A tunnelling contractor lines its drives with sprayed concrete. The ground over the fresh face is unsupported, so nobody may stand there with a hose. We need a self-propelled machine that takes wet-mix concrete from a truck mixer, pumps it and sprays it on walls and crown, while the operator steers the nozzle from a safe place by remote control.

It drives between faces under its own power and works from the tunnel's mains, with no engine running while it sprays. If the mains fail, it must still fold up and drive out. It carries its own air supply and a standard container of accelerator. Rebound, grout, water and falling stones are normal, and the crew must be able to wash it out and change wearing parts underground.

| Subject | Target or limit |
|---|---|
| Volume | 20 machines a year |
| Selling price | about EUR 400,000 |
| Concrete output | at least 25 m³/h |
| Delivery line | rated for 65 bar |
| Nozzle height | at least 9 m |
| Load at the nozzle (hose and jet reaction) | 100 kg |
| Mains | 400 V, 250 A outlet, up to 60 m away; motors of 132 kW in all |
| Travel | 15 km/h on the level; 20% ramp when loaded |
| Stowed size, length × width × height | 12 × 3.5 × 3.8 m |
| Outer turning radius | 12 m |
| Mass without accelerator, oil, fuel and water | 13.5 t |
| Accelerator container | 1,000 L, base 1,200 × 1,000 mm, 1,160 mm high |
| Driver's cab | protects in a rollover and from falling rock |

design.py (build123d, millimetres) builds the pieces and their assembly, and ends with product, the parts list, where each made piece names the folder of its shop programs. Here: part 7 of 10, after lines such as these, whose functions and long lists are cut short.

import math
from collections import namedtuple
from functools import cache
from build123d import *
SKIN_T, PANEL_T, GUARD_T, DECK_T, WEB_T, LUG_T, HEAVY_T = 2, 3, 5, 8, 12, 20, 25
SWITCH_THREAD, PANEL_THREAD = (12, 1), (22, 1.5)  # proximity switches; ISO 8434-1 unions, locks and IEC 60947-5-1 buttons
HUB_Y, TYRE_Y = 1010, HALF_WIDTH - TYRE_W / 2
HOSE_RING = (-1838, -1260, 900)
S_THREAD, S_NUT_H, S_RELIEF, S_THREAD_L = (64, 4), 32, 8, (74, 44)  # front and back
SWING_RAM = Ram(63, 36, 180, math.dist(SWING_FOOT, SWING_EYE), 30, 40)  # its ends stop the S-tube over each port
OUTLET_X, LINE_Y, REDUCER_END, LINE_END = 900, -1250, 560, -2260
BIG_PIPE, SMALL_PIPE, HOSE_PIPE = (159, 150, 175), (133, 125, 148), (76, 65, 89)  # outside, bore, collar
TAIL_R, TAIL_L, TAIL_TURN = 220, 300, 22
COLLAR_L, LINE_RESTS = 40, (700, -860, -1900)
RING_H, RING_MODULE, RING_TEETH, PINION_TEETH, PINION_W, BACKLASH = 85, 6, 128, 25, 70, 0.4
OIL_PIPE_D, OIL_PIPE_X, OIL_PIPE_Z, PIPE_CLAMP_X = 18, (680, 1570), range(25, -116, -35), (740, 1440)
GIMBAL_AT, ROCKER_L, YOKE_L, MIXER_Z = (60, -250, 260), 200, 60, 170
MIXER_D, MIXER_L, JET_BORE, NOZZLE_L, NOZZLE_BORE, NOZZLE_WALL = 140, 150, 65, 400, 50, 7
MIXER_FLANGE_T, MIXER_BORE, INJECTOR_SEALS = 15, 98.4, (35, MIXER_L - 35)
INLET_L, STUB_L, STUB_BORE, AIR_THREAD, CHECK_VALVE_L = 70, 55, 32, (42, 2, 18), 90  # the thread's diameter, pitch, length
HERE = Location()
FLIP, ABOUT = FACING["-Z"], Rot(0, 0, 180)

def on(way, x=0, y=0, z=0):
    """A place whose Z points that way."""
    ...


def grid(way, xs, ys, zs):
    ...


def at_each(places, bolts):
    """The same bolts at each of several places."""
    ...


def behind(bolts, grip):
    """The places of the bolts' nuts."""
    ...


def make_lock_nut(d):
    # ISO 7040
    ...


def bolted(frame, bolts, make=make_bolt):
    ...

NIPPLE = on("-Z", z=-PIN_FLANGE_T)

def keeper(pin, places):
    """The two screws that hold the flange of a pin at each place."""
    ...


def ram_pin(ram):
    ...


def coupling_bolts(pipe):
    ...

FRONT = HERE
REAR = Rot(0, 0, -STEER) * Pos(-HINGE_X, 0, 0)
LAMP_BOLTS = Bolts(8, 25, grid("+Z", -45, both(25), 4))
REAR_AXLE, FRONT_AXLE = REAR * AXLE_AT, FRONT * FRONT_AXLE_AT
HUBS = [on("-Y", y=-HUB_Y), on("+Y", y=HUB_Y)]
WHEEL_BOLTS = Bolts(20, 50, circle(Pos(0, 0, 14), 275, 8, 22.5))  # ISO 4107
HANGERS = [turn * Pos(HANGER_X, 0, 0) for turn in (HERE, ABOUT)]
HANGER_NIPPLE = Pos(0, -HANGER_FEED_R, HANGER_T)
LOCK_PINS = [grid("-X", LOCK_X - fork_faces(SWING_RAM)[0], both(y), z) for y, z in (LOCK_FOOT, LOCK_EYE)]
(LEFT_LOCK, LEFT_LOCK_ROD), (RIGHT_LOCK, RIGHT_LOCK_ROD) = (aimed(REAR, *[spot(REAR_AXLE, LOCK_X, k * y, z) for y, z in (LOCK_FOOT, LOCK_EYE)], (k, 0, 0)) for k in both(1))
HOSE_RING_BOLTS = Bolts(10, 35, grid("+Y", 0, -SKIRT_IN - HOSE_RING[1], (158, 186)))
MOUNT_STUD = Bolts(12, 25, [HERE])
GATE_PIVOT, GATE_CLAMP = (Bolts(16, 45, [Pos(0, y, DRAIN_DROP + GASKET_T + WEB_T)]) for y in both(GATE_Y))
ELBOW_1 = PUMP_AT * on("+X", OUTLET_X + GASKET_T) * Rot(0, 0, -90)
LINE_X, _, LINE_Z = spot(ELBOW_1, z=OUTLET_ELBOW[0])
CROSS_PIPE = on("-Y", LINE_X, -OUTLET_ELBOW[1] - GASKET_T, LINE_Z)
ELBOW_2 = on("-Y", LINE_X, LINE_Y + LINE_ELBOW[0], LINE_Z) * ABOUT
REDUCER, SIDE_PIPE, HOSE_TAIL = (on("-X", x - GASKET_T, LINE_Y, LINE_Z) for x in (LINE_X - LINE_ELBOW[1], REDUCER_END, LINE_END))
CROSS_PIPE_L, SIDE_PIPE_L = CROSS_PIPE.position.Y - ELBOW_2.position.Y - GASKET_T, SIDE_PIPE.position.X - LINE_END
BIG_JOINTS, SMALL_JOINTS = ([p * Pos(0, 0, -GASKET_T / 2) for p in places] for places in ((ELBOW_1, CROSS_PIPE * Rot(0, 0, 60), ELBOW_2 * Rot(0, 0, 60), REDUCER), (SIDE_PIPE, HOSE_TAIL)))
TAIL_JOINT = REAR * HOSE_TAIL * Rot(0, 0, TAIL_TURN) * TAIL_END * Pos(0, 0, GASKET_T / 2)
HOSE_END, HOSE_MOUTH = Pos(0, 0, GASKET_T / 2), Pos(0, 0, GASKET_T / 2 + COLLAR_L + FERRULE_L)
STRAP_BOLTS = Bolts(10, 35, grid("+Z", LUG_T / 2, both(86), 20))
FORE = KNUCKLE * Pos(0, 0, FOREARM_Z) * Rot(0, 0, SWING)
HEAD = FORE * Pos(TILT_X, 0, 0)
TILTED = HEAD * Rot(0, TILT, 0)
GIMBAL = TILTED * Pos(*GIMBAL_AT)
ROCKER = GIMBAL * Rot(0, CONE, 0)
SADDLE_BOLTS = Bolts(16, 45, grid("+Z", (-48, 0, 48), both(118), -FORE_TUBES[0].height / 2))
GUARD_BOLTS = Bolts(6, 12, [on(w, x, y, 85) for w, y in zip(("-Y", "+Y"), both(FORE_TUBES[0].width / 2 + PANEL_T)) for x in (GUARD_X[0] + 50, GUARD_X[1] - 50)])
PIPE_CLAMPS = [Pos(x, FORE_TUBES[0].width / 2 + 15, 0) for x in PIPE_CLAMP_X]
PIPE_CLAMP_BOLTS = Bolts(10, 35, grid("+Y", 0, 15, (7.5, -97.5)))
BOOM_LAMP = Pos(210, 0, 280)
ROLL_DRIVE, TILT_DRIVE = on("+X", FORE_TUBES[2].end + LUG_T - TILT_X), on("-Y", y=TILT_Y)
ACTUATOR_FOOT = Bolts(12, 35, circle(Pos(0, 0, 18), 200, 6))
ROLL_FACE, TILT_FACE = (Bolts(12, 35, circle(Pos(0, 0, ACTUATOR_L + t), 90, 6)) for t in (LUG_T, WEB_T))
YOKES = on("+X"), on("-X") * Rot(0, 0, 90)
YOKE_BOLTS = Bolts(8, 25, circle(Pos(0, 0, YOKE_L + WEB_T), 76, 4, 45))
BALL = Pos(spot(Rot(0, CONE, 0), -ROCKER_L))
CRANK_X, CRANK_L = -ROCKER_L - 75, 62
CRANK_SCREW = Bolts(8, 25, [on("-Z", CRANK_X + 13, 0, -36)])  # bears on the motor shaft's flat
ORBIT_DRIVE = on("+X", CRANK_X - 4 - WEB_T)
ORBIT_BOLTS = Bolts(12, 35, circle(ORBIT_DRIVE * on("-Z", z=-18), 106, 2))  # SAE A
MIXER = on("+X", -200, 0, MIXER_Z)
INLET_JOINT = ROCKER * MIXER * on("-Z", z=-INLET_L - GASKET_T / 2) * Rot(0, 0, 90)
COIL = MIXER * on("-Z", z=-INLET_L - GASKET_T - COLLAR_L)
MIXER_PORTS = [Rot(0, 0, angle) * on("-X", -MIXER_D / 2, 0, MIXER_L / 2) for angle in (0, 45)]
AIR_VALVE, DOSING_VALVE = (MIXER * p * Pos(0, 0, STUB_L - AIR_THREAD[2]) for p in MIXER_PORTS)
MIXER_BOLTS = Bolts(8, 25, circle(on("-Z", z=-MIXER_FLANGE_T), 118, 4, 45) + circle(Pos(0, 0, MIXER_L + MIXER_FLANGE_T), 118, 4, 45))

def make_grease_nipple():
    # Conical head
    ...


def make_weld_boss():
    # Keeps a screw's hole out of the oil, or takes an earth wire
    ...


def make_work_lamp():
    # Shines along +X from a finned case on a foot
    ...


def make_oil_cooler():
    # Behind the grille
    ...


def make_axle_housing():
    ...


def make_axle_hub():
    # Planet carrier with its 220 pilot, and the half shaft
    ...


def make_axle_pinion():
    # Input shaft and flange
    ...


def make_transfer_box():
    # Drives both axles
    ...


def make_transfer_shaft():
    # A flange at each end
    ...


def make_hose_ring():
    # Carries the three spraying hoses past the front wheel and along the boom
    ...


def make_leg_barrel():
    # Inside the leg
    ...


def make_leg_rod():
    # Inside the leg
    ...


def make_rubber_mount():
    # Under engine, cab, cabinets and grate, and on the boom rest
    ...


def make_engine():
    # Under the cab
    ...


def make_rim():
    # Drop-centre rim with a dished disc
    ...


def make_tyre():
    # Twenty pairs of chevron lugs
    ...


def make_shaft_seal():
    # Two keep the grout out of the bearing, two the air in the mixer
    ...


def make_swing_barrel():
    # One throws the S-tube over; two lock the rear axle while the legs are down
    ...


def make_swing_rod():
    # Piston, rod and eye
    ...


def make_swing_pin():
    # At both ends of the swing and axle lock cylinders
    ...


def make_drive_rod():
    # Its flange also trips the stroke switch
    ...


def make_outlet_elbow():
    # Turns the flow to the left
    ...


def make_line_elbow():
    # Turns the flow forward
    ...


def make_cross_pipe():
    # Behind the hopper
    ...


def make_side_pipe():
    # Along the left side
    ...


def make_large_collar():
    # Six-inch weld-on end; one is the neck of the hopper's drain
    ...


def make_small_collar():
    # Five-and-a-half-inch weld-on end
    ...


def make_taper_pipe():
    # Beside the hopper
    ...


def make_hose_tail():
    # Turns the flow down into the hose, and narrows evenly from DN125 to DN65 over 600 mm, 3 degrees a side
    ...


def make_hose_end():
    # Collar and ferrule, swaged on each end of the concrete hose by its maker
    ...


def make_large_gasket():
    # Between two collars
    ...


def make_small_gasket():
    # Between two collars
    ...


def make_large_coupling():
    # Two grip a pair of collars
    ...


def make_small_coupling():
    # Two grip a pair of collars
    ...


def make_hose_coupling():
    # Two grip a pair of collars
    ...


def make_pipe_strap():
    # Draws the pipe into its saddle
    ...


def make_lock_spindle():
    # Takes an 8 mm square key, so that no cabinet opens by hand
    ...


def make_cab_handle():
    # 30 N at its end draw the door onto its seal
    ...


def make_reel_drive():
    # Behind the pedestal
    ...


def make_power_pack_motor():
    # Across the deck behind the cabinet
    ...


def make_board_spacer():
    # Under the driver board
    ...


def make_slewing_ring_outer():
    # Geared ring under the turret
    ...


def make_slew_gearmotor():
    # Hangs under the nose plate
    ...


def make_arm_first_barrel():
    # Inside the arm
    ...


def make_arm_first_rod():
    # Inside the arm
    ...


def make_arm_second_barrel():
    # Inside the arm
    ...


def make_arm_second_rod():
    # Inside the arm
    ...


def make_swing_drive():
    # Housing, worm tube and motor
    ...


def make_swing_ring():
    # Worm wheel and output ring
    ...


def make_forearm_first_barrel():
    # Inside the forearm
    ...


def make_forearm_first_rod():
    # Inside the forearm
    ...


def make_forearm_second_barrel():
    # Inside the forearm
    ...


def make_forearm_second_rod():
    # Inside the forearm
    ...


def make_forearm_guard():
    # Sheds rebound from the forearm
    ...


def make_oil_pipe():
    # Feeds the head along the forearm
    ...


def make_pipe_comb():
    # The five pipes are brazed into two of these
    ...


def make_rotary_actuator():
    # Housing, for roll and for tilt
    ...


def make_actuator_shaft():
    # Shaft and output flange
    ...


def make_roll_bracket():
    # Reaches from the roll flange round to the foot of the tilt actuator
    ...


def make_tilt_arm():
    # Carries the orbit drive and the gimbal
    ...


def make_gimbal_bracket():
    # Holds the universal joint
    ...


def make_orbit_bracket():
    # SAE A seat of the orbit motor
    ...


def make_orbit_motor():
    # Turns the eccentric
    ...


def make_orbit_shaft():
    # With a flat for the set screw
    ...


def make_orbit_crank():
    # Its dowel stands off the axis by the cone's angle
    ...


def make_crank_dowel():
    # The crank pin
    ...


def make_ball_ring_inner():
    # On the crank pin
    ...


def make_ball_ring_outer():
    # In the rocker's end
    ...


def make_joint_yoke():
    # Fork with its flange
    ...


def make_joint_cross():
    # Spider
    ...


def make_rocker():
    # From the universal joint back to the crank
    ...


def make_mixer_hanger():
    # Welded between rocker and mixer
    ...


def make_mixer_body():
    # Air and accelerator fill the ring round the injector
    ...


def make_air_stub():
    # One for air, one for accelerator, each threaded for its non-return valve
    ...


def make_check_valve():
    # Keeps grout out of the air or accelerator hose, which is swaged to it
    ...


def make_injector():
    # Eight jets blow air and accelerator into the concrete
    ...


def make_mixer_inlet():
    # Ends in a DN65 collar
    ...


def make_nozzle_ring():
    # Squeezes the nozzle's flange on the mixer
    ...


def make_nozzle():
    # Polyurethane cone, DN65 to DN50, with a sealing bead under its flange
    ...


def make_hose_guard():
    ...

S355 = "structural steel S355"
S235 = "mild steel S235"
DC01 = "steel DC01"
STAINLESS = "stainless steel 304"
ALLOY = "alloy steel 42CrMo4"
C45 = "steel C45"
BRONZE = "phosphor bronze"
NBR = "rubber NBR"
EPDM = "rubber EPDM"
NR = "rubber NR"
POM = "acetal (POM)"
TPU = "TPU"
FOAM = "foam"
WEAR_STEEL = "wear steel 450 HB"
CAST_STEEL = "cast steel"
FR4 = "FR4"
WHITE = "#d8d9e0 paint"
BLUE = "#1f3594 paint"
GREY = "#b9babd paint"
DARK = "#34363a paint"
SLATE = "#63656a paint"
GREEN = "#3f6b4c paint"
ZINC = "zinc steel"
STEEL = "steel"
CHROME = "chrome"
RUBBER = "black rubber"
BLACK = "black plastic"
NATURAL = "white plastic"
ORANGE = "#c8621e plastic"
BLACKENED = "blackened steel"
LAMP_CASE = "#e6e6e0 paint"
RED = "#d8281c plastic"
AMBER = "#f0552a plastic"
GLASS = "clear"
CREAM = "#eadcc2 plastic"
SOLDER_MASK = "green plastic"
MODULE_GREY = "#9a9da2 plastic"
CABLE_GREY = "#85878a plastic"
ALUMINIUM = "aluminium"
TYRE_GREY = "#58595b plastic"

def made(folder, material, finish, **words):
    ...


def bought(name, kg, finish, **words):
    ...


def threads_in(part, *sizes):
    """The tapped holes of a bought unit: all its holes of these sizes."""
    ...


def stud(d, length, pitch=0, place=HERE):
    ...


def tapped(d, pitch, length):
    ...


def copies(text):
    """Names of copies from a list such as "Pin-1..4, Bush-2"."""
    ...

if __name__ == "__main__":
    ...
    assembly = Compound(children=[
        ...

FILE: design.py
        *bolted(FORE, SADDLE_BOLTS),  # Bolt M16x45
        FORE * make_forearm_guard(),  # Forearm guard-1
        *bolted(FORE, GUARD_BOLTS),  # Bolt M6x12
        FORE * PIPE_CLAMPS[0] * make_pipe_comb(),  # Pipe comb-1
        *[FORE * p * make_oil_pipe() for p in grid("+X", OIL_PIPE_X[0], PIPE_CLAMPS[0].position.Y, OIL_PIPE_Z)],  # Oil pipe
        FORE * PIPE_CLAMPS[1] * make_pipe_comb(),  # Pipe comb-2
        *bolted(FORE, at_each(PIPE_CLAMPS, PIPE_CLAMP_BOLTS)),  # Bolt M10x35
        FORE * BOOM_LAMP * make_work_lamp(),  # Work lamp-3
        *bolted(FORE, at_each([BOOM_LAMP], LAMP_BOLTS)),  # Bolt M8x25
        *[FORE * p * make_lock_nut(8) for p in behind(at_each([BOOM_LAMP], LAMP_BOLTS), 4 + DECK_T)],  # Lock nut M8
        HEAD * ROLL_DRIVE * make_rotary_actuator(),  # Rotary actuator-1
        HEAD * ROLL_DRIVE * make_actuator_shaft(),  # Actuator shaft-1
        *bolted(HEAD, at_each([ROLL_DRIVE], ACTUATOR_FOOT)),  # Bolt M12x35
        HEAD * make_roll_bracket(),  # Roll bracket-1
        *bolted(HEAD, at_each([ROLL_DRIVE], ROLL_FACE)),  # Bolt M12x35
        HEAD * TILT_DRIVE * make_rotary_actuator(),  # Rotary actuator-2
        TILTED * TILT_DRIVE * make_actuator_shaft(),  # Actuator shaft-2
        *bolted(HEAD, at_each([TILT_DRIVE], ACTUATOR_FOOT)),  # Bolt M12x35
        TILTED * make_tilt_arm(),  # Tilt arm-1
        GIMBAL * make_gimbal_bracket(),  # Gimbal bracket-1
        GIMBAL * make_orbit_bracket(),  # Orbit bracket-1
        *bolted(TILTED, at_each([TILT_DRIVE], TILT_FACE)),  # Bolt M12x35
        ROCKER * YOKES[1] * make_rocker(),  # Rocker-1
        *[ROCKER * Pos(x, 0, 0) * make_mixer_hanger() for x in (-160, -112)],  # Mixer hanger
        ROCKER * MIXER * make_mixer_body(),  # Mixer body-1
        *[ROCKER * MIXER * p * make_air_stub() for p in MIXER_PORTS],  # Air stub
        ROCKER * on("+X", -ROCKER_L) * make_ball_ring_outer(),  # Ball ring outer-1
        GIMBAL * BALL * on("+X") * make_ball_ring_inner(),  # Ball ring inner-1
        ROCKER * YOKES[1] * make_joint_yoke(),  # Joint yoke-1
        ROCKER * make_joint_cross(),  # Joint cross-1
        GIMBAL * YOKES[0] * make_joint_yoke(),  # Joint yoke-2
        *bolted(ROCKER, at_each(YOKES[1:], YOKE_BOLTS)),  # Bolt M8x25
        ROCKER * MIXER * make_injector(),  # Injector-1
        *[ROCKER * MIXER * Pos(0, 0, z) * make_shaft_seal() for z in INJECTOR_SEALS],  # Shaft seal
        ROCKER * MIXER * FLIP * make_mixer_inlet(),  # Mixer inlet-1
        ROCKER * MIXER * Pos(0, 0, MIXER_L) * make_nozzle(),  # Nozzle-1
        ROCKER * MIXER * Pos(0, 0, MIXER_L) * make_nozzle_ring(),  # Nozzle ring-1
        *bolted(ROCKER, at_each([MIXER], MIXER_BOLTS)),  # Bolt M8x25
        INLET_JOINT * HOSE_END * make_hose_end(),  # Hose end-1
        *[INLET_JOINT * turn * make_hose_coupling() for turn in (HERE, ABOUT)],  # Hose coupling
        *bolted(INLET_JOINT, coupling_bolts(HOSE_PIPE)),  # Bolt M12x45
        ROCKER * AIR_VALVE * make_check_valve(),  # Check valve-1
        ROCKER * DOSING_VALVE * make_check_valve(),  # Check valve-2
        ROCKER * COIL * make_hose_guard(),  # Hose guard-1
        *bolted(GIMBAL, at_each(YOKES[:1], YOKE_BOLTS)),  # Bolt M8x25
        GIMBAL * ORBIT_DRIVE * make_orbit_motor(),  # Orbit motor-1
        GIMBAL * ORBIT_DRIVE * make_orbit_shaft(),  # Orbit shaft-1
        GIMBAL * on("+X", CRANK_X) * make_orbit_crank(),  # Orbit crank-1
        *bolted(GIMBAL, CRANK_SCREW),  # Bolt M8x25
        GIMBAL * on("+X", CRANK_X + CRANK_L - 18, 0, BALL.position.Z) * make_crank_dowel(),  # Crank dowel-1
        *bolted(GIMBAL, ORBIT_BOLTS),  # Bolt M12x35
        LEFT_LOCK * make_swing_barrel(),  # Swing barrel-2
        LEFT_LOCK_ROD * make_swing_rod(),  # Swing rod-2
        RIGHT_LOCK * make_swing_barrel(),  # Swing barrel-3
        RIGHT_LOCK_ROD * make_swing_rod(),  # Swing rod-3
        *[REAR_AXLE * p * make_swing_pin() for p in LOCK_PINS[0]],  # Swing pin
        *bolted(REAR_AXLE, keeper(ram_pin(SWING_RAM), LOCK_PINS[0])),  # Bolt M8x25
        *[REAR_AXLE * p * NIPPLE * make_grease_nipple() for p in LOCK_PINS[0]],  # Grease nipple
        *[REAR_AXLE * p * make_swing_pin() for p in LOCK_PINS[1]],  # Swing pin
        *bolted(REAR_AXLE, keeper(ram_pin(SWING_RAM), LOCK_PINS[1])),  # Bolt M8x25
        *[REAR_AXLE * p * NIPPLE * make_grease_nipple() for p in LOCK_PINS[1]],  # Grease nipple
        *[REAR_AXLE * p * on("+X") * HANGER_NIPPLE * make_grease_nipple() for p in HANGERS],  # Grease nipple
        REAR_AXLE * HUBS[0] * make_rim(),  # Rim-1
        REAR_AXLE * on("-Y", y=-TYRE_Y) * make_tyre(),  # Tyre-1
        *bolted(REAR_AXLE, at_each(HUBS[:1], WHEEL_BOLTS)),  # Bolt M20x50
        REAR_AXLE * HUBS[1] * make_rim(),  # Rim-2
        REAR_AXLE * on("-Y", y=TYRE_Y) * make_tyre(),  # Tyre-2
        *bolted(REAR_AXLE, at_each(HUBS[1:], WHEEL_BOLTS)),  # Bolt M20x50
        FRONT_AXLE * HUBS[0] * make_rim(),  # Rim-3
        FRONT_AXLE * on("+Y", y=-TYRE_Y) * make_tyre(),  # Tyre-3
        *bolted(FRONT_AXLE, at_each(HUBS[:1], WHEEL_BOLTS)),  # Bolt M20x50
        FRONT_AXLE * HUBS[1] * make_rim(),  # Rim-4
        FRONT_AXLE * on("+Y", y=TYRE_Y) * make_tyre(),  # Tyre-4
        *bolted(FRONT_AXLE, at_each(HUBS[1:], WHEEL_BOLTS)),  # Bolt M20x50
        FRONT * Pos(HOSE_RING) * make_hose_ring(),  # Hose ring-3
        *bolted(FRONT, at_each([Pos(HOSE_RING)], HOSE_RING_BOLTS)),  # Bolt M10x35
        REAR * BIG_JOINTS[0] * make_large_gasket(),  # Large gasket-2
        REAR * ELBOW_1 * make_outlet_elbow(),  # Outlet elbow-1
        *[REAR * BIG_JOINTS[0] * turn * make_large_coupling() for turn in (HERE, ABOUT)],  # Large coupling
        *bolted(REAR, at_each(BIG_JOINTS[:1], coupling_bolts(BIG_PIPE))),  # Bolt M12x45
        REAR * SIDE_PIPE * Pos(0, 0, COLLAR_L) * make_side_pipe(),  # Side pipe-1
        *[REAR * SIDE_PIPE * p * make_small_collar() for p in (HERE, on("-Z", z=SIDE_PIPE_L))],  # Small collar
        *[REAR * p * make_small_gasket() for p in SMALL_JOINTS],  # Small gasket
        REAR * REDUCER * make_taper_pipe(),  # Taper pipe-1
        *[REAR * Pos(x, LINE_Y, LINE_Z) * make_pipe_strap() for x in LINE_RESTS],  # Pipe strap
        *bolted(REAR, at_each(grid("+Z", LINE_RESTS, LINE_Y, LINE_Z), STRAP_BOLTS)),  # Bolt M10x35
        REAR * HOSE_TAIL * Rot(0, 0, TAIL_TURN) * make_hose_tail(),  # Hose tail-1
        TAIL_JOINT * HOSE_END * make_hose_end(),  # Hose end-2
        *[TAIL_JOINT * turn * make_hose_coupling() for turn in (HERE, ABOUT)],  # Hose coupling
        *bolted(TAIL_JOINT, coupling_bolts(HOSE_PIPE)),  # Bolt M12x45
        *[REAR * p * turn * make_small_coupling() for p in SMALL_JOINTS for turn in (HERE, ABOUT)],  # Small coupling
        *bolted(REAR, at_each(SMALL_JOINTS, coupling_bolts(SMALL_PIPE))),  # Bolt M12x45
        REAR * BIG_JOINTS[1] * make_large_gasket(),  # Large gasket-3
        REAR * CROSS_PIPE * Pos(0, 0, COLLAR_L) * make_cross_pipe(),  # Cross pipe-1
        *[REAR * CROSS_PIPE * p * make_large_collar() for p in (HERE, on("-Z", z=CROSS_PIPE_L))],  # Large collar
        *[REAR * p * make_large_gasket() for p in BIG_JOINTS[2:]],  # Large gasket
        REAR * ELBOW_2 * make_line_elbow(),  # Line elbow-1
        *[REAR * p * turn * make_large_coupling() for p in BIG_JOINTS[1:] for turn in (HERE, ABOUT)],  # Large coupling
        *bolted(REAR, at_each(BIG_JOINTS[1:], coupling_bolts(BIG_PIPE))),  # Bolt M12x45
    ])

    product = {
        "name": "Tunnel shotcrete spraying robot",
        "yearly": 20,
        "pieces": {
            "Grease nipple": bought("grease nipple DIN 71412 M8", 0.008, ZINC, threads=[stud(8, 5.5)]),
            "Clinch nut": {"bought": "CLINCH M6"},
            "Weld boss": bought("blind weld-on threaded boss M8", 0.05, STEEL, threads=threads_in(make_weld_boss(), 8), material="mild steel S235"),
            "Plate grommet": bought("open grommet 90 mm for 8 mm plate", 0.05, RUBBER, material="rubber"),
            "Work lamp": bought("LED work lamp 24 V 50 W", 1.6, LAMP_CASE),
            "Inclinometer": bought("CAN inclinometer 24 V 1 W", 0.25, BLACK),
            "Encoder": bought("absolute multi-turn encoder, CAN, magnetic coupling, 24 V 1 W", 0.3, BLACK),
            "Rear rail": made("rear_rail", S355, WHITE),
            "Rear bulkhead": made("rear_bulkhead", S355, WHITE),
            "Transfer wall": made("transfer_wall", S355, WHITE),
            "Axle wall": made("axle_wall", S355, WHITE),
            "Rear tongue": made("rear_tongue", S355, WHITE),
            "Steering anchor": made("steering_anchor", S355, WHITE),
            "Rear deck": made("rear_deck", S355, WHITE),
            "Rear splash plate": made("rear_splash_plate", S235, WHITE),
            "Tail plate": made("tail_plate", S355, WHITE),
            "Rear skirt": made("rear_skirt", S355, WHITE),
            "Deck beam": made("deck_beam", S355, WHITE),
            "Cooler box": made("cooler_box", S235, WHITE),
            "Cooler roof": made("cooler_roof", S235, WHITE),
            "Oil cooler": bought("oil cooler 15 kW with fan 24 V 200 W", 24, DARK, threads=threads_in(make_oil_cooler(), 8)),
            "Vent grille": made("vent_grille", S235, WHITE),
            "Tail lamp": bought("LED tail, stop and turn lamp 24 V 8 W", 0.6, AMBER),
            "Side lamp": bought("LED marker lamp on a stalk 24 V 2 W", 0.3, RED, threads=[stud(12, 25)]),
            "Axle housing": bought("planetary drive axle 16:1 with wet disc brakes", 255, WHITE, threads=threads_in(make_axle_housing(), 8, 20)),
            "Axle hub": bought("planetary drive axle 16:1 with wet disc brakes", 40, GREY, threads=threads_in(make_axle_hub(), 20)),
            "Axle pinion": bought("planetary drive axle 16:1 with wet disc brakes", 6, STEEL, threads=threads_in(make_axle_pinion(), 10)),
            "Axle hanger": made("axle_hanger", S355, WHITE),
            "Hanger boss": made("hanger_boss", S355, WHITE),
            "Axle bush": made("axle_bush", BRONZE, BRONZE),
            "Transfer box": bought("two-speed transfer gearbox 2.6:1 with bent-axis hydraulic motor 110 cm3, 420 bar, and parking brake", 105, DARK, threads=threads_in(make_transfer_box(), 16)),
            "Transfer shaft": bought("two-speed transfer gearbox 2.6:1 with bent-axis hydraulic motor 110 cm3, 420 bar, and parking brake", 12, STEEL, threads=threads_in(make_transfer_shaft(), 10)),
            "Rear propeller shaft": bought("cardan shaft DIN 120, 685 long", 14, DARK),
            "Middle propeller shaft": bought("three-piece propeller shaft DIN 120 with slip spline and two centre bearings", 14, DARK),
            "Front propeller shaft": bought("three-piece propeller shaft DIN 120 with slip spline and two centre bearings", 23, DARK),
            "Propeller cross": bought("three-piece propeller shaft DIN 120 with slip spline and two centre bearings", 0.7, STEEL),
            "Slip sleeve": bought("three-piece propeller shaft DIN 120 with slip spline and two centre bearings", 7, DARK),
            "Slip shaft": bought("three-piece propeller shaft DIN 120 with slip spline and two centre bearings", 5, DARK),
            "Centre bearing": bought("three-piece propeller shaft DIN 120 with slip spline and two centre bearings", 4, DARK),
            "Front rail": made("front_rail", S355, WHITE),
            "Front bulkhead": made("front_bulkhead", S355, WHITE),
            "Front wall": made("front_wall", S355, WHITE),
            "Nose plate": made("nose_plate", S355, WHITE),
            "Front tongue": made("front_tongue", S355, WHITE),
            "Hinge bush": made("hinge_bush", BRONZE, BRONZE),
            "Hinge pin": made("hinge_pin", ALLOY, CHROME),
            "Steering arm": made("steering_arm", S355, WHITE),
            "Steering barrel": bought("hydraulic cylinder 80/45 x 305, 250 bar, cushioned", 15, WHITE),
            "Steering rod": bought("hydraulic cylinder 80/45 x 305, 250 bar, cushioned", 9, CHROME),
            "Steering pin": made("steering_pin", ALLOY, CHROME),
            "Axle seat": made("axle_seat", S355, WHITE),
            "Front deck": made("front_deck", S355, WHITE),
            "Front fender": made("front_fender", S235, WHITE),
            "Front skirt": made("front_skirt", S355, WHITE),
            "Hose ring": made("hose_ring", S355, BLUE),
            "Rest post": made("rest_post", S355, WHITE),
            "Engine bearer": made("engine_bearer", S355, WHITE),
            "Cab bracket": made("cab_bracket", S355, WHITE),
            "Leg web": made("leg_web", S355, WHITE),
            "Leg beam": made("leg_beam", S355, WHITE),
            "Leg guide": made("leg_guide", S355, SLATE),
            "Leg collar": made("leg_collar", S355, SLATE),
            "Leg strip": made("leg_strip", S355, DARK),
            "Leg cap": made("leg_cap", S355, SLATE),
            "Leg": made("leg", S355, DARK),
            "Leg foot": made("leg_foot", S355, DARK),
            "Leg barrel": bought("hydraulic cylinder 63/45 x 750, base flange, 250 bar, with holding valve", 12, DARK, threads=threads_in(make_leg_barrel(), 10)),
            "Leg rod": bought("hydraulic cylinder 63/45 x 750, base flange, 250 bar, with holding valve", 11, CHROME, threads=threads_in(make_leg_rod(), 20)),
            "Step cheek": made("step_cheek", S355, WHITE),
            "Tread": made("tread", S235, WHITE),
            "Battery": bought("lead starter battery 12 V 135 Ah", 36, BLACK),
            "Battery switch": bought("battery isolator switch 24 V with fuses of 300 A and 60 A", 0.5, RED),
            "Rubber mount": bought("rubber-metal buffer 80 x 40, M12 stud and nut", 0.45, RUBBER, threads=[stud(12, MOUNT_STUD.length), *threads_in(make_rubber_mount(), 12)]),
            "Engine": bought("turbo diesel engine 74.5 kW at 2200 rpm, SAE 3, as a power unit with radiator, starter 24 V and alternator 28 V 80 A", 440, GREEN, threads=threads_in(make_engine(), 12)),
            "Travel pump": bought("variable axial piston pump 78 cm3 with steering pump, SAE C", 62, DARK),
            "Boom valve bank": bought("proportional hydraulic valve bank, 12 sections, CAN, 24 V 100 W", 42, DARK),
            "Grease pump": bought("central grease pump 24 V 50 W, 4 L", 7, GREEN),
            "Rim": bought("wheel 13 x 20 with tyre 16/70-20, 14 ply", 38, LAMP_CASE),
            "Tyre": bought("wheel 13 x 20 with tyre 16/70-20, 14 ply", 78, TYRE_GREY, material="rubber"),
            "Hopper front wall": made("hopper_front_wall", S355, BLUE),
            "Hopper back wall": made("hopper_back_wall", S355, BLUE),
            "Trough": made("trough", S355, BLUE),
            "Hopper flange": made("hopper_flange", S355, WHITE),
            "Hopper side": made("hopper_side", S235, WHITE),
            "Hopper rib": made("hopper_rib", S355, WHITE),
            "Hopper back": made("hopper_back", S235, WHITE),
            "Splash guard": made("splash_guard", S235, WHITE),
            "Hopper cheek": made("hopper_cheek", S355, BLUE),
            "Swing anchor": made("swing_anchor", S355, BLUE),
            "Pump bracket": made("pump_bracket", S355, BLUE),
            "Grate ledge": made("grate_ledge", S355, WHITE),
            "Drain flange": made("drain_flange", S355, BLUE),
            "Drain gate": made("drain_gate", S355, GREY),
            "Drain lever": made("drain_lever", S355, GREY),
            "Cylinder register": made("cylinder_register", S355, BLUE),
            "Cylinder gasket": {"bought": "ORING 200x5"},
            "Concrete cylinder": made("concrete_cylinder", S355, CHROME),
            "Wear plate": made("wear_plate", WEAR_STEEL, BLACKENED),
            "Cutting ring": made("cutting_ring", ALLOY, BLACKENED),
            "Rubber spring": made("rubber_spring", NR, RUBBER),
            "S-tube socket": made("s_tube_socket", S355, DARK),
            "S-tube": made("s_tube", CAST_STEEL, DARK),
            "S-tube journal": made("s_tube_journal", S355, CHROME),
            "S-tube arm": made("s_tube_arm", S355, DARK),
            "S-tube shaft": made("s_tube_shaft", ALLOY, BLACKENED),
            "Shaft housing": made("shaft_housing", S355, BLUE),
            "Shaft bush": made("shaft_bush", BRONZE, BRONZE),
            "Shaft seal": {"bought": "ORING 90x5"},
            "Outlet housing": made("outlet_housing", S355, BLUE),
            "Outlet bush": made("outlet_bush", BRONZE, BRONZE),
            "Outlet seal": bought("polyurethane rod seal 175 x 190 x 12, 400 bar", 0.05, ORANGE, material=TPU),
            "S-tube hub": made("s_tube_hub", S355, DARK),
            "S-tube key": bought("parallel key DIN 6885 A 22 x 14 x 80", 0.18, STEEL),
            "Shaft nut": bought("hexagon thin nut ISO 8675 M64x4, set with thread locker", 1.2, ZINC, threads=[tapped(*S_THREAD, S_NUT_H)]),
            "Lever hub": made("lever_hub", S355, DARK),
            "Lever arm": made("lever_arm", S355, DARK),
            "Swing barrel": bought("hydraulic cylinder 63/36 x 180, 250 bar, cushioned", 7, DARK),
            "Swing rod": bought("hydraulic cylinder 63/36 x 180, 250 bar, cushioned", 3.5, CHROME),
            "Swing pin": made("swing_pin", ALLOY, CHROME),
            "Tie rod": {"bought": "ROD M20x1240"},
            "Water box back": made("water_box_back", S355, BLUE),
            "Water box front": made("water_box_front", S355, BLUE),
            "Water box tub": made("water_box_tub", S235, BLUE),
            "Water box bracket": made("water_box_bracket", S355, BLUE),
            "Water box lid": made("water_box_lid", S235, BLUE),
            "Proximity switch": bought("inductive proximity switch M12, 8 mm range, 24 V 0.3 W", 0.05, ZINC, threads=[stud(SWITCH_THREAD[0], 64, SWITCH_THREAD[1])]),
            "Drive barrel": bought("hydraulic cylinder 110/63 x 1000, head flange, 250 bar", 46, DARK),
            "Drive rod": bought("hydraulic cylinder 110/63 x 1000, head flange, 250 bar", 42, CHROME, threads=threads_in(make_drive_rod(), 12)),
            "Piston body": made("piston_body", C45, ZINC),
            "Guide band": made("guide_band", POM, NATURAL),
            "Piston cup": made("piston_cup", TPU, ORANGE),
            "Piston spool": made("piston_spool", S355, ZINC),
            "Piston plate": made("piston_plate", S355, ZINC),
            "Agitator tube": made("agitator_tube", S355, DARK),
            "Agitator paddle": made("agitator_paddle", S355, DARK),
            "Agitator housing": made("agitator_housing", S355, GREY),
            "Agitator bush": made("agitator_bush", BRONZE, BRONZE),
            "Agitator seal": {"bought": "ORING 50x5"},
            "Agitator stub": made("agitator_stub", ALLOY, BLACKENED),
            "Agitator cap": made("agitator_cap", S355, GREY),
            "Agitator motor": bought("gerotor hydraulic motor 250 cm3 with cross-drilled shaft", 12, DARK),
            "Agitator shaft": bought("gerotor hydraulic motor 250 cm3 with cross-drilled shaft", 3, STEEL),
            "Side flap": made("side_flap", NR, RUBBER),
            "Back flap": made("back_flap", NR, RUBBER),
            "Side strip": made("side_strip", S235, WHITE),
            "Back strip": made("back_strip", S235, WHITE),
            "Grate bearer": made("grate_bearer", S235, GREY),
            "Grate bar": made("grate_bar", S235, GREY),
            "Hopper lug": made("hopper_lug", S355, WHITE),
            "Tommy screw": bought("tommy screw M16x45 with collar and fixed bar", 0.4, ZINC, threads=[stud(GATE_CLAMP.d, GATE_CLAMP.length)]),
            "Vibrator stand": made("vibrator_stand", S235, GREY),
            "Vibrator": bought("vibration motor 24 V 190 W", 14, GREY),
            "Outlet elbow": bought("concrete pump elbow DN150, 90 degrees, R180", 9, BLUE),
            "Line elbow": bought("concrete pump elbow DN150, 90 degrees, R220", 10, BLUE),
            "Cross pipe": made("cross_pipe", S355, BLUE),
            "Side pipe": made("side_pipe", S355, BLUE),
            "Large collar": made("large_collar", S355, BLUE),
            "Small collar": made("small_collar", S355, BLUE),
            "Taper pipe": bought("concrete pump taper pipe DN150 to DN125", 27, BLUE),
            "Hose tail": bought("concrete pump tapered bend, 90 degrees R220, DN125 to DN65, collar ends", 9, DARK),
            "Hose end": bought("swaged collar end with face seal for DN65 concrete hose, 85 bar", 2, ZINC),
            "Hose coupling": bought("forged half shell of a two-bolt concrete coupling DN65", 1.4, BLUE, threads=threads_in(make_hose_coupling(), 12)),
            "Large gasket": made("large_gasket", NBR, RUBBER),
            "Small gasket": made("small_gasket", NBR, RUBBER),
            "Large coupling": bought("forged half shell of a two-bolt concrete coupling DN150", 3, GREY, threads=threads_in(make_large_coupling(), 12)),
            "Small coupling": bought("forged half shell of a two-bolt concrete coupling DN125", 2.4, BLUE, threads=threads_in(make_small_coupling(), 12)),
            "Pipe bracket": made("pipe_bracket", S355, WHITE),
            "Pipe outrigger": made("pipe_outrigger", S355, WHITE),
            "Pipe strap": made("pipe_strap", S355, BLUE),
            "Skid long beam": made("skid_long_beam", S235, BLUE),
            "Skid end beam": made("skid_end_beam", S235, BLUE),
            "Skid floor": made("skid_floor", S235, BLUE),
            "Housing post": made("housing_post", S235, BLUE),
            "Housing roof": made("housing_roof", S235, BLUE),
            "Housing end panel": made("housing_end_panel", S235, GREY),
            "Housing side panel": made("housing_side_panel", S235, GREY),
            "Air end": bought("screw compressor block 12 m3/min at 7 bar with motor 400 V 75 kW", 620, DARK),
            "Aftercooler": bought("compressor oil and air cooler with fan 400 V 1500 W and separator vessel 70 L, 10 bar", 140, ALUMINIUM),
            "Main cabinet shell": made("main_cabinet_shell", S235, WHITE),
            "Main cabinet roof": made("main_cabinet_roof", S235, WHITE),
            "Main cabinet face": made("main_cabinet_face", S355, WHITE),
            "Gear plate": made("gear_plate", S235, WHITE),
            "Left door": made("left_door", S235, WHITE),
            "Left door seal": made("left_door_seal", FOAM, RUBBER),
            "Right door seal": made("right_door_seal", FOAM, RUBBER),
            "Small door seal": made("small_door_seal", FOAM, RUBBER),
            "Cab door seal": made("cab_door_seal", FOAM, RUBBER),
            "Vent hood": made("vent_hood", S235, WHITE),
            "Right door": made("right_door", S235, WHITE),
            "Hinge post": bought("weld-on hinge 100 mm with stop lug", 0.08, WHITE, material="mild steel S235"),
            "Hinge sleeve": bought("weld-on hinge 100 mm with stop lug", 0.06, WHITE, material="mild steel S235"),
            "Lock housing": bought("quarter-turn lock M22x1.5", 0.04, CHROME, threads=[stud(22, 20, PANEL_THREAD[1])]),
            "Lock spindle": bought("quarter-turn lock M22x1.5", 0.03, BLACK, threads=threads_in(make_lock_spindle(), 6)),
            "Lock cam": bought("lock cam 58 mm with lead-in wings, 8 mm square", 0.03, ZINC),
            "Stop button": bought("emergency stop mushroom switch, two channels, 24 V", 0.09, RED, threads=[stud(22, 22, PANEL_THREAD[1])]),
            "Mains handle": bought("padlockable side handle with extension shaft for the main breaker, IP65", 0.4, RED, threads=[stud(22, 22, PANEL_THREAD[1])]),
            "Entry seal": made("entry_seal", EPDM, RUBBER),
            "Grommet": bought("cable entry grommet 64 mm", 0.03, RUBBER, material="rubber"),
            "Main breaker": bought("circuit breaker 400 V 250 A with isolator switch and earth-leakage trip", 6, MODULE_GREY),
            "Soft starter": bought("soft starter 400 V 145 A with contactor and overload relay", 9, MODULE_GREY),
            "DIN rail": bought("top-hat rail EN 60715 35 x 7.5, assembled with 16 fused terminals", 0.55, ZINC),
            "Power supply": bought("rail power supply 400 V to 24 V 40 A with fuse", 1.6, MODULE_GREY),
            "Safety relay": bought("two-channel safety relay 24 V 3 W", 0.25, RED),
            "Spray controller": bought("rail PLC with CAN, 24 V 10 W", 0.4, MODULE_GREY),
            "Reel pedestal": made("reel_pedestal", S355, WHITE),
            "Pedestal cap": made("pedestal_cap", S235, WHITE),
            "Guide arm": made("guide_arm", S355, WHITE),
            "Guide bar": made("guide_bar", S235, WHITE),
            "Guide end": made("guide_end", S355, WHITE),
            "Reel shaft": made("reel_shaft", S355, WHITE),
            "Reel key": bought("parallel key DIN 6885 A 18 x 11 x 100", 0.15, STEEL),
            "Reel inner disc": made("reel_inner_disc", S355, WHITE),
            "Reel web": made("reel_web", S355, WHITE),
            "Reel outer disc": made("reel_outer_disc", S355, WHITE),
            "Reel drum": made("reel_drum", S235, WHITE),
            "Reel spoke": made("reel_spoke", S355, WHITE),
            "Reel rim": made("reel_rim", S235, WHITE),
            "Reel cover": made("reel_cover", DC01, WHITE),
            "Trailing cable": bought("trailing cable 3 x 70 + 3 x 16 mm2, 70 m, with mains plug 400 V", 210, CABLE_GREY, material="rubber"),
            "Reel bearing": bought("flange ball bearing unit UCF212", 3.4, DARK),
            "Reel bearing ring": bought("flange ball bearing unit UCF212", 0.9, STEEL),
            "Reel drive": bought("hollow-shaft worm gearbox 30:1 with hydraulic motor 20 cm3", 26, DARK, threads=threads_in(make_reel_drive(), 8)),
            "Reel drive sleeve": bought("hollow-shaft worm gearbox 30:1 with hydraulic motor 20 cm3", 4, STEEL),
            "Slip ring housing": bought("slip ring 4 x 250 A, 400 V", 7, MODULE_GREY),
            "Slip ring rotor": bought("slip ring 4 x 250 A, 400 V", 3, BRONZE),
            "Tank bearer": made("tank_bearer", S355, WHITE),
            "Container cage": bought("intermediate bulk container 1000 L", 42, ZINC),
            "Container bottle": bought("intermediate bulk container 1000 L", 16, CREAM, material="HDPE"),
            "Power pack motor": bought("three-phase motor IEC 250M B35, 400 V 55 kW", 410, BLUE, threads=threads_in(make_power_pack_motor(), 16)),
            "Pump set": bought("four hydraulic pumps in line, 135 + 110 + 30 + 24 L/min, with power limiter, bell housing and coupling", 110, DARK),
            "Dosing pump": bought("hose pump 30 to 960 L/h at 13 bar with hydraulic motor", 60, GREY),
            "Pump valve block": bought("hydraulic manifold with ten solenoids 24 V 30 W", 48, DARK),
            "Accumulator": bought("bladder accumulator 6 L, 330 bar, on its safety block", 18, GREY),
            "Washer pump": bought("pressure washer pump 150 bar with hydraulic motor", 11, DARK),
            "Tank outrigger": made("tank_outrigger", S355, WHITE),
            "Tank back": made("tank_back", S355, WHITE),
            "Fuel tank shell": made("fuel_tank_shell", S235, WHITE),
            "Oil tank shell": made("oil_tank_shell", S235, WHITE),
            "Tank partition": made("tank_partition", S355, WHITE),
            "Fuel tank floor": made("fuel_tank_floor", S355, WHITE),
            "Oil tank floor": made("oil_tank_floor", S355, WHITE),
            "Tank apron": made("tank_apron", S235, WHITE),
            "Tank top": made("tank_top", S355, WHITE),
            "Cabinet plinth": made("cabinet_plinth", S235, WHITE),
            "Tank cover": made("tank_cover", S355, WHITE),
            "Cover gasket": made("cover_gasket", NBR, RUBBER),
            "Suction valve": bought("three-piece ball valve DN50 with weld end and hose tail", 2.2, CHROME, material="mild steel S235"),
            "Filler cap": bought("weld-on filler neck with breather cap", 0.4, BLACK, material="mild steel S235"),
            "Sight gauge": bought("oil level gauge 380 mm with face seals", 0.5, BLACK),
            "Return filter": bought("in-tank return filter 400 L/min, 10 micron, with foot valve, case drain filter, clogging gauge and face seal", 9, LAMP_CASE),
            "Small cabinet shell": made("small_cabinet_shell", S235, WHITE),
            "Small cabinet roof": made("small_cabinet_roof", S235, WHITE),
            "Small cabinet face": made("small_cabinet_face", S355, WHITE),
            "Small door": made("small_door", S235, WHITE),
            "Control plate": made("control_plate", S235, WHITE),
            "Vehicle controller": bought("CAN mobile controller with radio receiver, 24 V 15 W", 1.3, ALUMINIUM),
            "Board spacer": bought("hexagon spacer M3 x 12, stud and nut", 0.002, ZINC, threads=[stud(3, 5), *threads_in(make_board_spacer(), 3)]),
            "Driver board": made("driver_board", FR4, SOLDER_MASK),
            "Cab floor": made("cab_floor", S355, WHITE),
            "Cab left wall": made("cab_left_wall", S235, WHITE),
            "Cab right wall": made("cab_right_wall", S235, WHITE),
            "Cab end wall": made("cab_end_wall", S235, WHITE),
            "Cab post": made("cab_post", S355, WHITE),
            "Post foot": made("post_foot", S355, WHITE),
            "Engine hatch": made("engine_hatch", S235, DARK),
            "Cab mount": bought("half of a fail-safe cab mount 96 x 40, with steel sleeve and snubbing cap for M20", 0.9, RUBBER),
            "Cab handle": bought("quarter-turn lock M22x1.5", 0.12, BLACK, threads=threads_in(make_cab_handle(), 6)),
            "Cab latch": bought("lock cam with lead-in wings and inside lever handle, 8 mm square", 0.2, ZINC),
            "Cab bow": made("cab_bow", S355, WHITE),
            "Cab roof": made("cab_roof", S355, WHITE),
            "Cab door": made("cab_door", S235, WHITE),
            "Side seal": made("side_seal", EPDM, RUBBER),
            "Quarter seal": made("quarter_seal", EPDM, RUBBER),
            "Corner seal": made("corner_seal", EPDM, RUBBER),
            "End seal": made("end_seal", EPDM, RUBBER),
            "Side glass": bought("toughened glass 640 x 640 x 5", 5, GLASS, material="glass"),
            "Quarter glass": bought("toughened glass 350 x 560 x 5", 2.4, GLASS, material="glass"),
            "Corner glass": bought("toughened glass 200 x 440 x 5", 1, GLASS, material="glass"),
            "End glass": bought("toughened glass 540 x 560 x 5", 3.7, GLASS, material="glass"),
            "Beacon": bought("LED beacon 24 V 15 W", 0.6, AMBER, threads=[stud(12, 25)]),
            "Seat": bought("suspension seat on a swivel base", 32, BLACK),

            "Steering column": bought("steering column with orbital valve, wheel, pedals, stop switch and display 24 V 10 W", 19, BLACK),
            "Slewing ring inner": bought("ball slewing ring 780 mm, 128 hardened teeth module 6, sealed", 38, DARK),
            "Slewing ring outer": bought("ball slewing ring 780 mm, 128 hardened teeth module 6, sealed", 62, DARK, threads=threads_in(make_slewing_ring_outer(), 16)),
            "Slew gearmotor": bought("hydraulic motor 40 cm3 with planetary gearbox 30:1, 200 bar cross-port relief and spring brake", 48, DARK, threads=threads_in(make_slew_gearmotor(), 6)),
            "Slew shaft": bought("hydraulic motor 40 cm3 with planetary gearbox 30:1, 200 bar cross-port relief and spring brake", 4, STEEL, threads=[stud(S_THREAD[0], S_NUT_H, S_THREAD[1]) | {"from": (0, 0, 10 + PINION_W), "to": (0, 0, 10 + PINION_W + S_NUT_H)}]),
            "Slew pinion": made("slew_pinion", ALLOY, BLACKENED),
            "Pinion guard": made("pinion_guard", S235, WHITE),
            "Turret base": made("turret_base", S355, WHITE),
            "Turret cheek": made("turret_cheek", S355, WHITE),
            "Turret web": made("turret_web", S355, WHITE),
            "Lift foot lug": made("lift_foot_lug", S355, WHITE),
            "Lift barrel": bought("hydraulic cylinder 125/70 x 585, 250 bar, with counterbalance valve", 52, WHITE),
            "Lift rod": bought("hydraulic cylinder 125/70 x 585, 250 bar, with counterbalance valve", 30, CHROME),
            "Lift pin": made("lift_pin", ALLOY, CHROME),
            "Trunnion pin": made("trunnion_pin", ALLOY, CHROME),
            "Trunnion bush": made("trunnion_bush", BRONZE, BRONZE),
            "Arm outer section": made("arm_outer_section", S355, WHITE),
            "Arm middle section": made("arm_middle_section", S355, WHITE),
            "Arm inner section": made("arm_inner_section", S355, WHITE),
            "Arm tail plate": made("arm_tail_plate", S355, WHITE),
            "Arm cylinder plate": made("arm_cylinder_plate", S355, WHITE),
            "Arm end plate": made("arm_end_plate", S355, WHITE),
            "Arm collar": made("arm_collar", S355, WHITE),
            "Arm outer scraper": made("arm_outer_scraper", NBR, RUBBER),
            "Arm inner scraper": made("arm_inner_scraper", NBR, RUBBER),
            "Arm outer pad": made("arm_outer_pad", BRONZE, BRONZE),
            "Arm inner pad": made("arm_inner_pad", BRONZE, BRONZE),
            "Pad shim": made("pad_shim", STAINLESS, STEEL),
            "Arm first barrel": bought("hydraulic cylinder 63/36 x 1000, head flange, fed through the rod, 250 bar, with holding valve", 15, DARK, threads=threads_in(make_arm_first_barrel(), 10)),
            "Arm first rod": bought("hydraulic cylinder 63/36 x 1000, head flange, fed through the rod, 250 bar, with holding valve", 9, CHROME, threads=threads_in(make_arm_first_rod(), 20)),
            "Arm second barrel": bought("hydraulic cylinder 63/36 x 1000, base flange, stop tube and guide shoe, 250 bar, with holding valve", 27, DARK, threads=threads_in(make_arm_second_barrel(), 10)),
            "Arm second rod": bought("hydraulic cylinder 63/36 x 1000, base flange, stop tube and guide shoe, 250 bar, with holding valve", 15, CHROME, threads=threads_in(make_arm_second_rod(), 20)),
            "Trunnion doubler": made("trunnion_doubler", S355, WHITE),
            "Trunnion boss": made("trunnion_boss", S355, WHITE),
            "Lift doubler": made("lift_doubler", S355, WHITE),
            "Lift lug": made("lift_lug", S355, WHITE),
            "Arm head cheek": made("arm_head_cheek", S355, WHITE),
            "Knuckle boss": made("knuckle_boss", S355, WHITE),
            "Knuckle bush": made("knuckle_bush", BRONZE, BRONZE),
            "Drum yoke": made("drum_yoke", S355, BLUE),
            "Drum": made("drum", S355, BLUE),
            "Drum ring": made("drum_ring", S355, BLUE),
            "Drum cover": made("drum_cover", S355, BLUE),
            "Hose conduit": made("hose_conduit", S235, BLUE),
            "Pitch foot lug": made("pitch_foot_lug", S355, BLUE),
            "Pitch barrel": bought("hydraulic cylinder 110/50 x 435, 250 bar, with counterbalance valve", 32, GREY),
            "Pitch rod": bought("hydraulic cylinder 110/50 x 435, 250 bar, with counterbalance valve", 17, CHROME),
            "Pitch pin": made("pitch_pin", ALLOY, CHROME),
            "Knuckle pin": made("knuckle_pin", ALLOY, CHROME),
            "Knuckle left cheek": made("knuckle_left_cheek", S355, WHITE),
            "Knuckle right cheek": made("knuckle_right_cheek", S355, WHITE),
            "Knuckle web": made("knuckle_web", S355, WHITE),
            "Union plate": made("union_plate", S355, WHITE),
            "Hose union": bought("bulkhead hose union 15L, M22x1.5", 0.12, CHROME, threads=[stud(22, 70, PANEL_THREAD[1])]),
            "Swing table": made("swing_table", S355, WHITE),
            "Pitch lug": made("pitch_lug", S355, WHITE),
            "Swing drive": bought("enclosed worm gearbox slewing drive 85:1 with hydraulic motor 160 cm3", 46, WHITE, threads=threads_in(make_swing_drive(), 6)),
            "Swing ring": bought("enclosed worm gearbox slewing drive 85:1 with hydraulic motor 160 cm3", 20, WHITE, threads=threads_in(make_swing_ring(), 16)),
            "Forearm saddle": made("forearm_saddle", S355, WHITE),
            "Forearm outer section": made("forearm_outer_section", S355, WHITE),
            "Forearm middle section": made("forearm_middle_section", S355, WHITE),
            "Forearm inner section": made("forearm_inner_section", S355, GREY),
            "Forearm tail plate": made("forearm_tail_plate", S355, WHITE),
            "Forearm cylinder plate": made("forearm_cylinder_plate", S355, WHITE),
            "Forearm flange": made("forearm_flange", S355, GREY),
            "Forearm collar": made("forearm_collar", S355, WHITE),
            "Forearm outer scraper": made("forearm_outer_scraper", NBR, RUBBER),
            "Forearm inner scraper": made("forearm_inner_scraper", NBR, RUBBER),
            "Forearm outer pad": made("forearm_outer_pad", BRONZE, BRONZE),
            "Forearm inner pad": made("forearm_inner_pad", BRONZE, BRONZE),
            "Forearm first barrel": bought("hydraulic cylinder 40/28 x 1200, head flange, fed through the rod, 250 bar, with holding valve", 8, DARK, threads=threads_in(make_forearm_first_barrel(), 10)),
            "Forearm first rod": bought("hydraulic cylinder 40/28 x 1200, head flange, fed through the rod, 250 bar, with holding valve", 6, CHROME, threads=threads_in(make_forearm_first_rod(), 16)),
            "Forearm second barrel": bought("hydraulic cylinder 40/28 x 1200, base flange, stop tube and guide shoe, 250 bar, with holding valve and 160 bar relief on the piston side", 13, DARK, threads=threads_in(make_forearm_second_barrel(), 10)),
            "Forearm second rod": bought("hydraulic cylinder 40/28 x 1200, base flange, stop tube and guide shoe, 250 bar, with holding valve and 160 bar relief on the piston side", 10, CHROME, threads=threads_in(make_forearm_second_rod(), 16)),
            "Forearm guard": made("forearm_guard", S235, GREY),
            "Oil pipe": made("oil_pipe", S235, ZINC),
            "Pipe comb": made("pipe_comb", S235, ZINC),
            "Lamp stalk": made("lamp_stalk", S235, WHITE),
            "Rotary actuator": bought("helical hydraulic rotary actuator 1100 Nm with load valves, 360 degrees for roll, 240 by a stop tube for tilt", 19, BLUE),
            "Actuator shaft": bought("helical hydraulic rotary actuator 1100 Nm with load valves, 360 degrees for roll, 240 by a stop tube for tilt", 8, STEEL, threads=threads_in(make_actuator_shaft(), 12)),
            "Roll bracket": made("roll_bracket", S355, BLUE),
            "Tilt arm": made("tilt_arm", S355, BLUE),
            "Gimbal bracket": made("gimbal_bracket", S355, BLUE),
            "Orbit bracket": made("orbit_bracket", S355, BLUE),
            "Orbit motor": bought("gerotor hydraulic motor 50 cm3, SAE A", 5.5, DARK),
            "Orbit shaft": bought("gerotor hydraulic motor 50 cm3, SAE A", 0.4, STEEL),
            "Orbit crank": made("orbit_crank", C45, ZINC),
            "Crank dowel": {"bought": "ISO2338 12x36"},
            "Ball ring inner": bought("spherical plain bearing GE12", 0.01, STEEL),
            "Ball ring outer": bought("spherical plain bearing GE12", 0.01, STEEL),
            "Joint yoke": bought("flanged universal joint 90 mm", 0.9, DARK, threads=threads_in(make_joint_yoke(), 8)),
            "Joint cross": bought("flanged universal joint 90 mm", 0.3, STEEL),
            "Rocker": made("rocker", S355, BLUE),
            "Mixer hanger": made("mixer_hanger", S355, BLUE),
            "Mixer body": made("mixer_body", S355, BLUE),
            "Air stub": made("air_stub", S235, BLUE),
            "Injector": made("injector", POM, NATURAL),
            "Mixer inlet": made("mixer_inlet", S355, BLUE),
            "Nozzle ring": made("nozzle_ring", S355, BLUE),
            "Nozzle": made("nozzle", TPU, ORANGE),
            "Hose guard": bought("spiral hose guard for DN65 concrete hose", 4, BLUE),
            "Check valve": bought("stainless non-return valve DN25, 100 bar, with M42x2 swivel nut and swaged hose tail", 0.7, ZINC, threads=[tapped(*AIR_THREAD)]),
            "Bolt M6x12": {"bought": "ISO4017 M6x12"},
            "Bolt M8x16": {"bought": "ISO4017 M8x16"},
            "Bolt M8x25": {"bought": "ISO4017 M8x25"},
            "Bolt M10x35": {"bought": "ISO4017 M10x35"},
            "Bolt M12x20": {"bought": "ISO4017 M12x20"},
            "Bolt M12x35": {"bought": "ISO4017 M12x35"},
            "Bolt M12x45": {"bought": "ISO4017 M12x45"},
            "Bolt M12x90": {"bought": "ISO4017 M12x90"},
            "Bolt M16x45": {"bought": "ISO4017 M16x45"},
            "Bolt M16x90": {"bought": "ISO4017 M16x90"},
            "Bolt M20x160": {"bought": "ISO4017 M20x160"},
            "Bolt M20x50": {"bought": "ISO4017 M20x50"},
            "Cap screw M3x6": {"bought": "ISO4762 M3x6"},
            "Lock nut M8": {"bought": "ISO7040 M8"},
            "Lock nut M12": {"bought": "ISO7040 M12"},
            "Thin nut M22": bought("bulkhead lock nut ISO 8434-1 M22x1.5", 0.02, ZINC, threads=[tapped(*PANEL_THREAD, 7)]),
            "Nut M20": {"bought": "ISO4032 M20"},
        },
        "bodies": {
            "rear frame": copies("Rear rail-1"),
            "rear drive line": copies("Transfer shaft-1, Axle pinion-1, Rear propeller shaft-1, Bolt M10x35-1..16, Bolt M10x35-25..32, Middle propeller shaft-1"),
            "rear axle": copies("Axle housing-1, Swing pin-5..6, Bolt M8x25-87..90, Grease nipple-24..25"),
            "rear left wheel": copies("Axle hub-1, Rim-1, Tyre-1, Bolt M20x50-53..60"),
            "rear right wheel": copies("Axle hub-2, Rim-2, Tyre-2, Bolt M20x50-61..68"),
            "left steering barrel": copies("Steering barrel-1"),
            "left steering rod": copies("Steering rod-1"),
            "right steering barrel": copies("Steering barrel-2"),
            "right steering rod": copies("Steering rod-2"),
            "front frame": copies("Front rail-1..2, Front bulkhead-1, Front wall-1..2, Engine bearer-1..3, Leg beam-1, Nose plate-1, Front tongue-1..2, Steering arm-1..4, "
                "Axle seat-1..2, Cab bracket-1..4, Front deck-1, Front fender-1..2, Front skirt-1..2, Rest post-1..3, Leg beam-2..3, Leg web-1..4, "
                "Leg guide-1..2, Leg cap-1..2, Step cheek-1..2, Tread-1..5, Tank outrigger-1..2, Tank back-1, Tank partition-1, Fuel tank shell-1, Fuel tank floor-1, "
                "Oil tank shell-1, Oil tank floor-1, Weld boss-2..15, Tank apron-3, Tank top-1, Cabinet plinth-1, Hinge bush-1..4, Steering pin-3..4, Bolt M8x25-9..12, "
                "Bolt M8x25-28..41, Bolt M8x25-46..49, Grease nipple-5..6, Axle housing-2, Bolt M20x50-9..16, Rubber mount-1..5, Rubber mount-14..17, Lock nut M12-1..15, "
                "Lock nut M12-78..81, Lock nut M12-86..94, Engine-1, Travel pump-1, Bolt M12x35-5..8, Bolt M12x35-13..24, Bolt M12x35-73..80, Bolt M12x35-9..12, Battery-1..2, Plate grommet-1..2, "
                "Battery switch-1, Bolt M6x12-1..2, Bolt M6x12-45..46, Boom valve bank-1, Grease pump-1, Side lamp-1..2, Leg barrel-1..2, Bolt M10x35-33..40, "
                "Cover gasket-1..2, Tank cover-1..2, Suction valve-2..5, Filler cap-1..2, Sight gauge-1, Return filter-1, Work lamp-1..2, Lock nut M8-12..15, "
                "Control plate-1, Clinch nut-29..30, Bolt M12x20-13..16, Lock nut M12-82..85, Small cabinet shell-1, Small cabinet roof-1..2, Small cabinet face-1, Grommet-1..3, "
                "Bolt M12x20-17..20, Vehicle controller-1, Hinge post-5..8, Cab floor-1, Cab post-1..4, Cab bow-1..2, Cab left wall-1, Cab right wall-1, "
                "Cab end wall-1..2, Cab roof-1, Beacon-1, Steering column-1, Seat-1, Side seal-1, Side glass-1, Quarter seal-1..2, Quarter glass-1..2, Corner seal-1..2, "
                "Corner glass-1..2, End seal-2..3, End glass-2..3, Slew gearmotor-1, Bolt M16x45-36..39, Slewing ring inner-1, Bolt M16x90-1..12, Pinion guard-1, "
                "Bolt M8x16-19..20, Hose ring-3, Bolt M10x35-69..70, Leg collar-1..2, Centre bearing-2, Bolt M12x35-3..4, Tank apron-1..2, Weld boss-16..19, Weld boss-1, "
                "Bolt M8x25-42..45, Cab mount-1..8, Bolt M20x160-1..4, Nut M20-9..12, Post foot-1..4, Engine hatch-1, "
                "Bolt M8x16-15..18, Encoder-1, Bolt M6x12-83..84"),
            "front right wheel": copies("Axle hub-3, Rim-3, Tyre-3, Bolt M20x50-69..76"),
            "front left wheel": copies("Axle hub-4, Rim-4, Tyre-4, Bolt M20x50-77..84"),
            "front drive line": copies("Axle pinion-2, Front propeller shaft-1, Bolt M10x35-17..24"),
            "propeller cross": copies("Propeller cross-1"),
            "slip sleeve": copies("Slip sleeve-1"),
            "slip shaft": copies("Slip shaft-1"),
            "front cross": copies("Propeller cross-2"),
            "left leg": copies("Leg rod-1, Leg-1, Leg strip-1..4, Leg foot-1, Leg collar-3, Bolt M20x50-17"),
            "right leg": copies("Leg rod-2, Leg-2, Leg strip-5..8, Leg foot-2, Leg collar-4, Bolt M20x50-18"),
            "S-tube": copies("S-tube-1, S-tube socket-1, S-tube journal-1, S-tube arm-1, Rubber spring-1, Cutting ring-1, S-tube shaft-1, Lever hub-1, Lever arm-1..2, "
                "S-tube hub-1, S-tube key-1, Shaft nut-1..3, Swing pin-2, Bolt M8x25-15..16, Grease nipple-12"),
            "S-tube barrel": copies("Swing barrel-1"),
            "S-tube rod": copies("Swing rod-1"),
            "left piston": copies("Drive rod-1, Piston body-1, Guide band-1, Piston cup-1, Piston plate-1, Bolt M12x90-1..4, Piston spool-1, Bolt M12x45-3..10"),
            "right piston": copies("Drive rod-2, Piston body-2, Guide band-2, Piston cup-2, Piston plate-2, Bolt M12x90-5..8, Piston spool-2, Bolt M12x45-11..18"),
            "grate flap": copies("Grate bar-13..17, Hopper lug-5..6, Hopper rib-3..4"),
            "drain gate": copies("Drain gate-1, Drain lever-1"),
            "drain clamp": copies("Tommy screw-1"),
            "agitator": copies("Agitator tube-1, Agitator paddle-1..8, Agitator shaft-1, Agitator stub-1, Bolt M12x90-9..10, Lock nut M12-26..27"),
            "reel": copies("Reel bearing ring-1, Reel shaft-1, Reel web-1, Reel drum-1, Reel outer disc-1, Reel inner disc-1, Reel spoke-1..12, Reel rim-1..2, Reel cover-1, "
                "Bolt M6x12-24..29, Reel key-1, Reel drive sleeve-1, Slip ring rotor-1, Trailing cable-1"),
            "left door": copies("Left door-1, Vent hood-1, Weld boss-20, Bolt M8x16-13, Left door seal-1, Lock housing-1, Thin nut M22-3, Hinge sleeve-1..2"),
            "left door lock 1": copies("Lock spindle-1, Lock cam-1, Bolt M6x12-42"),
            "right door": copies("Right door-1, Weld boss-21, Bolt M8x16-14, Right door seal-1, Stop button-2, Thin nut M22-4, Lock housing-2..3, Thin nut M22-5..6, Hinge sleeve-3..4"),
            "right door lock 1": copies("Lock spindle-2, Lock cam-2, Bolt M6x12-43"),
            "right door lock 2": copies("Lock spindle-3, Lock cam-3, Bolt M6x12-44"),
            "small door": copies("Small door-1, Small door seal-1, Lock housing-4, Thin nut M22-7, Hinge sleeve-5..6"),
            "small door lock 1": copies("Lock spindle-4, Lock cam-4, Bolt M6x12-47"),
            "cab door": copies("Cab door-1, Cab door seal-1, Lock housing-5, Thin nut M22-8, Hinge sleeve-7..8, End seal-1, End glass-1"),
            "cab door lock 1": copies("Cab handle-1, Cab latch-1, Bolt M6x12-48"),
            "slew pinion": copies("Slew shaft-1, Slew pinion-1, Shaft nut-4"),
            "turret": copies("Slewing ring outer-1, Turret base-1, Lift foot lug-1..2, Turret cheek-1..2, Turret web-2..3, Turret web-1, Bolt M16x45-40..59, Lift pin-1, Bolt M8x25-50..55, "
                "Grease nipple-13, Grease nipple-15..16, Trunnion pin-1..2"),
            "lift barrel": copies("Lift barrel-1"),
            "lift rod": copies("Lift rod-1"),
            "main arm": copies("Arm outer section-1, Arm tail plate-1, Arm collar-1, Trunnion doubler-1..2, Trunnion boss-1..2, Lift doubler-1, Lift lug-1..2, Hose ring-1, "
                "Trunnion bush-1..2, Arm first rod-1, Bolt M20x50-51, Pad shim-1..4, Grease nipple-14, Arm outer pad-5..8, Bolt M12x20-21..28, Arm outer scraper-1..2, Inclinometer-1, Bolt M6x12-81..82, "
                "Lift pin-2, Bolt M8x25-56..57, Grease nipple-17"),
            "arm middle": copies("Arm middle section-1, Arm cylinder plate-1, Arm outer pad-1..4, Bolt M6x12-49..64, Arm first barrel-1, Arm second barrel-1, Bolt M10x35-49..56, "
                "Pad shim-5..8, Arm inner pad-5..8, Bolt M12x20-29..36, Arm inner scraper-1..2"),
            "arm inner": copies("Arm second rod-1, Arm inner section-1, Arm end plate-1, Arm head cheek-1..2, Knuckle boss-1, Drum yoke-1, Drum-1, Drum ring-1, Knuckle bush-1..2, "
                "Arm inner pad-1..4, Bolt M6x12-65..80, Bolt M20x50-52, Drum cover-1, Pitch foot lug-1..2, Hose conduit-1, Pitch pin-1, Bolt M8x25-58..59, "
                "Grease nipple-18, Bolt M12x45-21..28"),
            "pitch barrel": copies("Pitch barrel-1"),
            "pitch rod": copies("Pitch rod-1"),
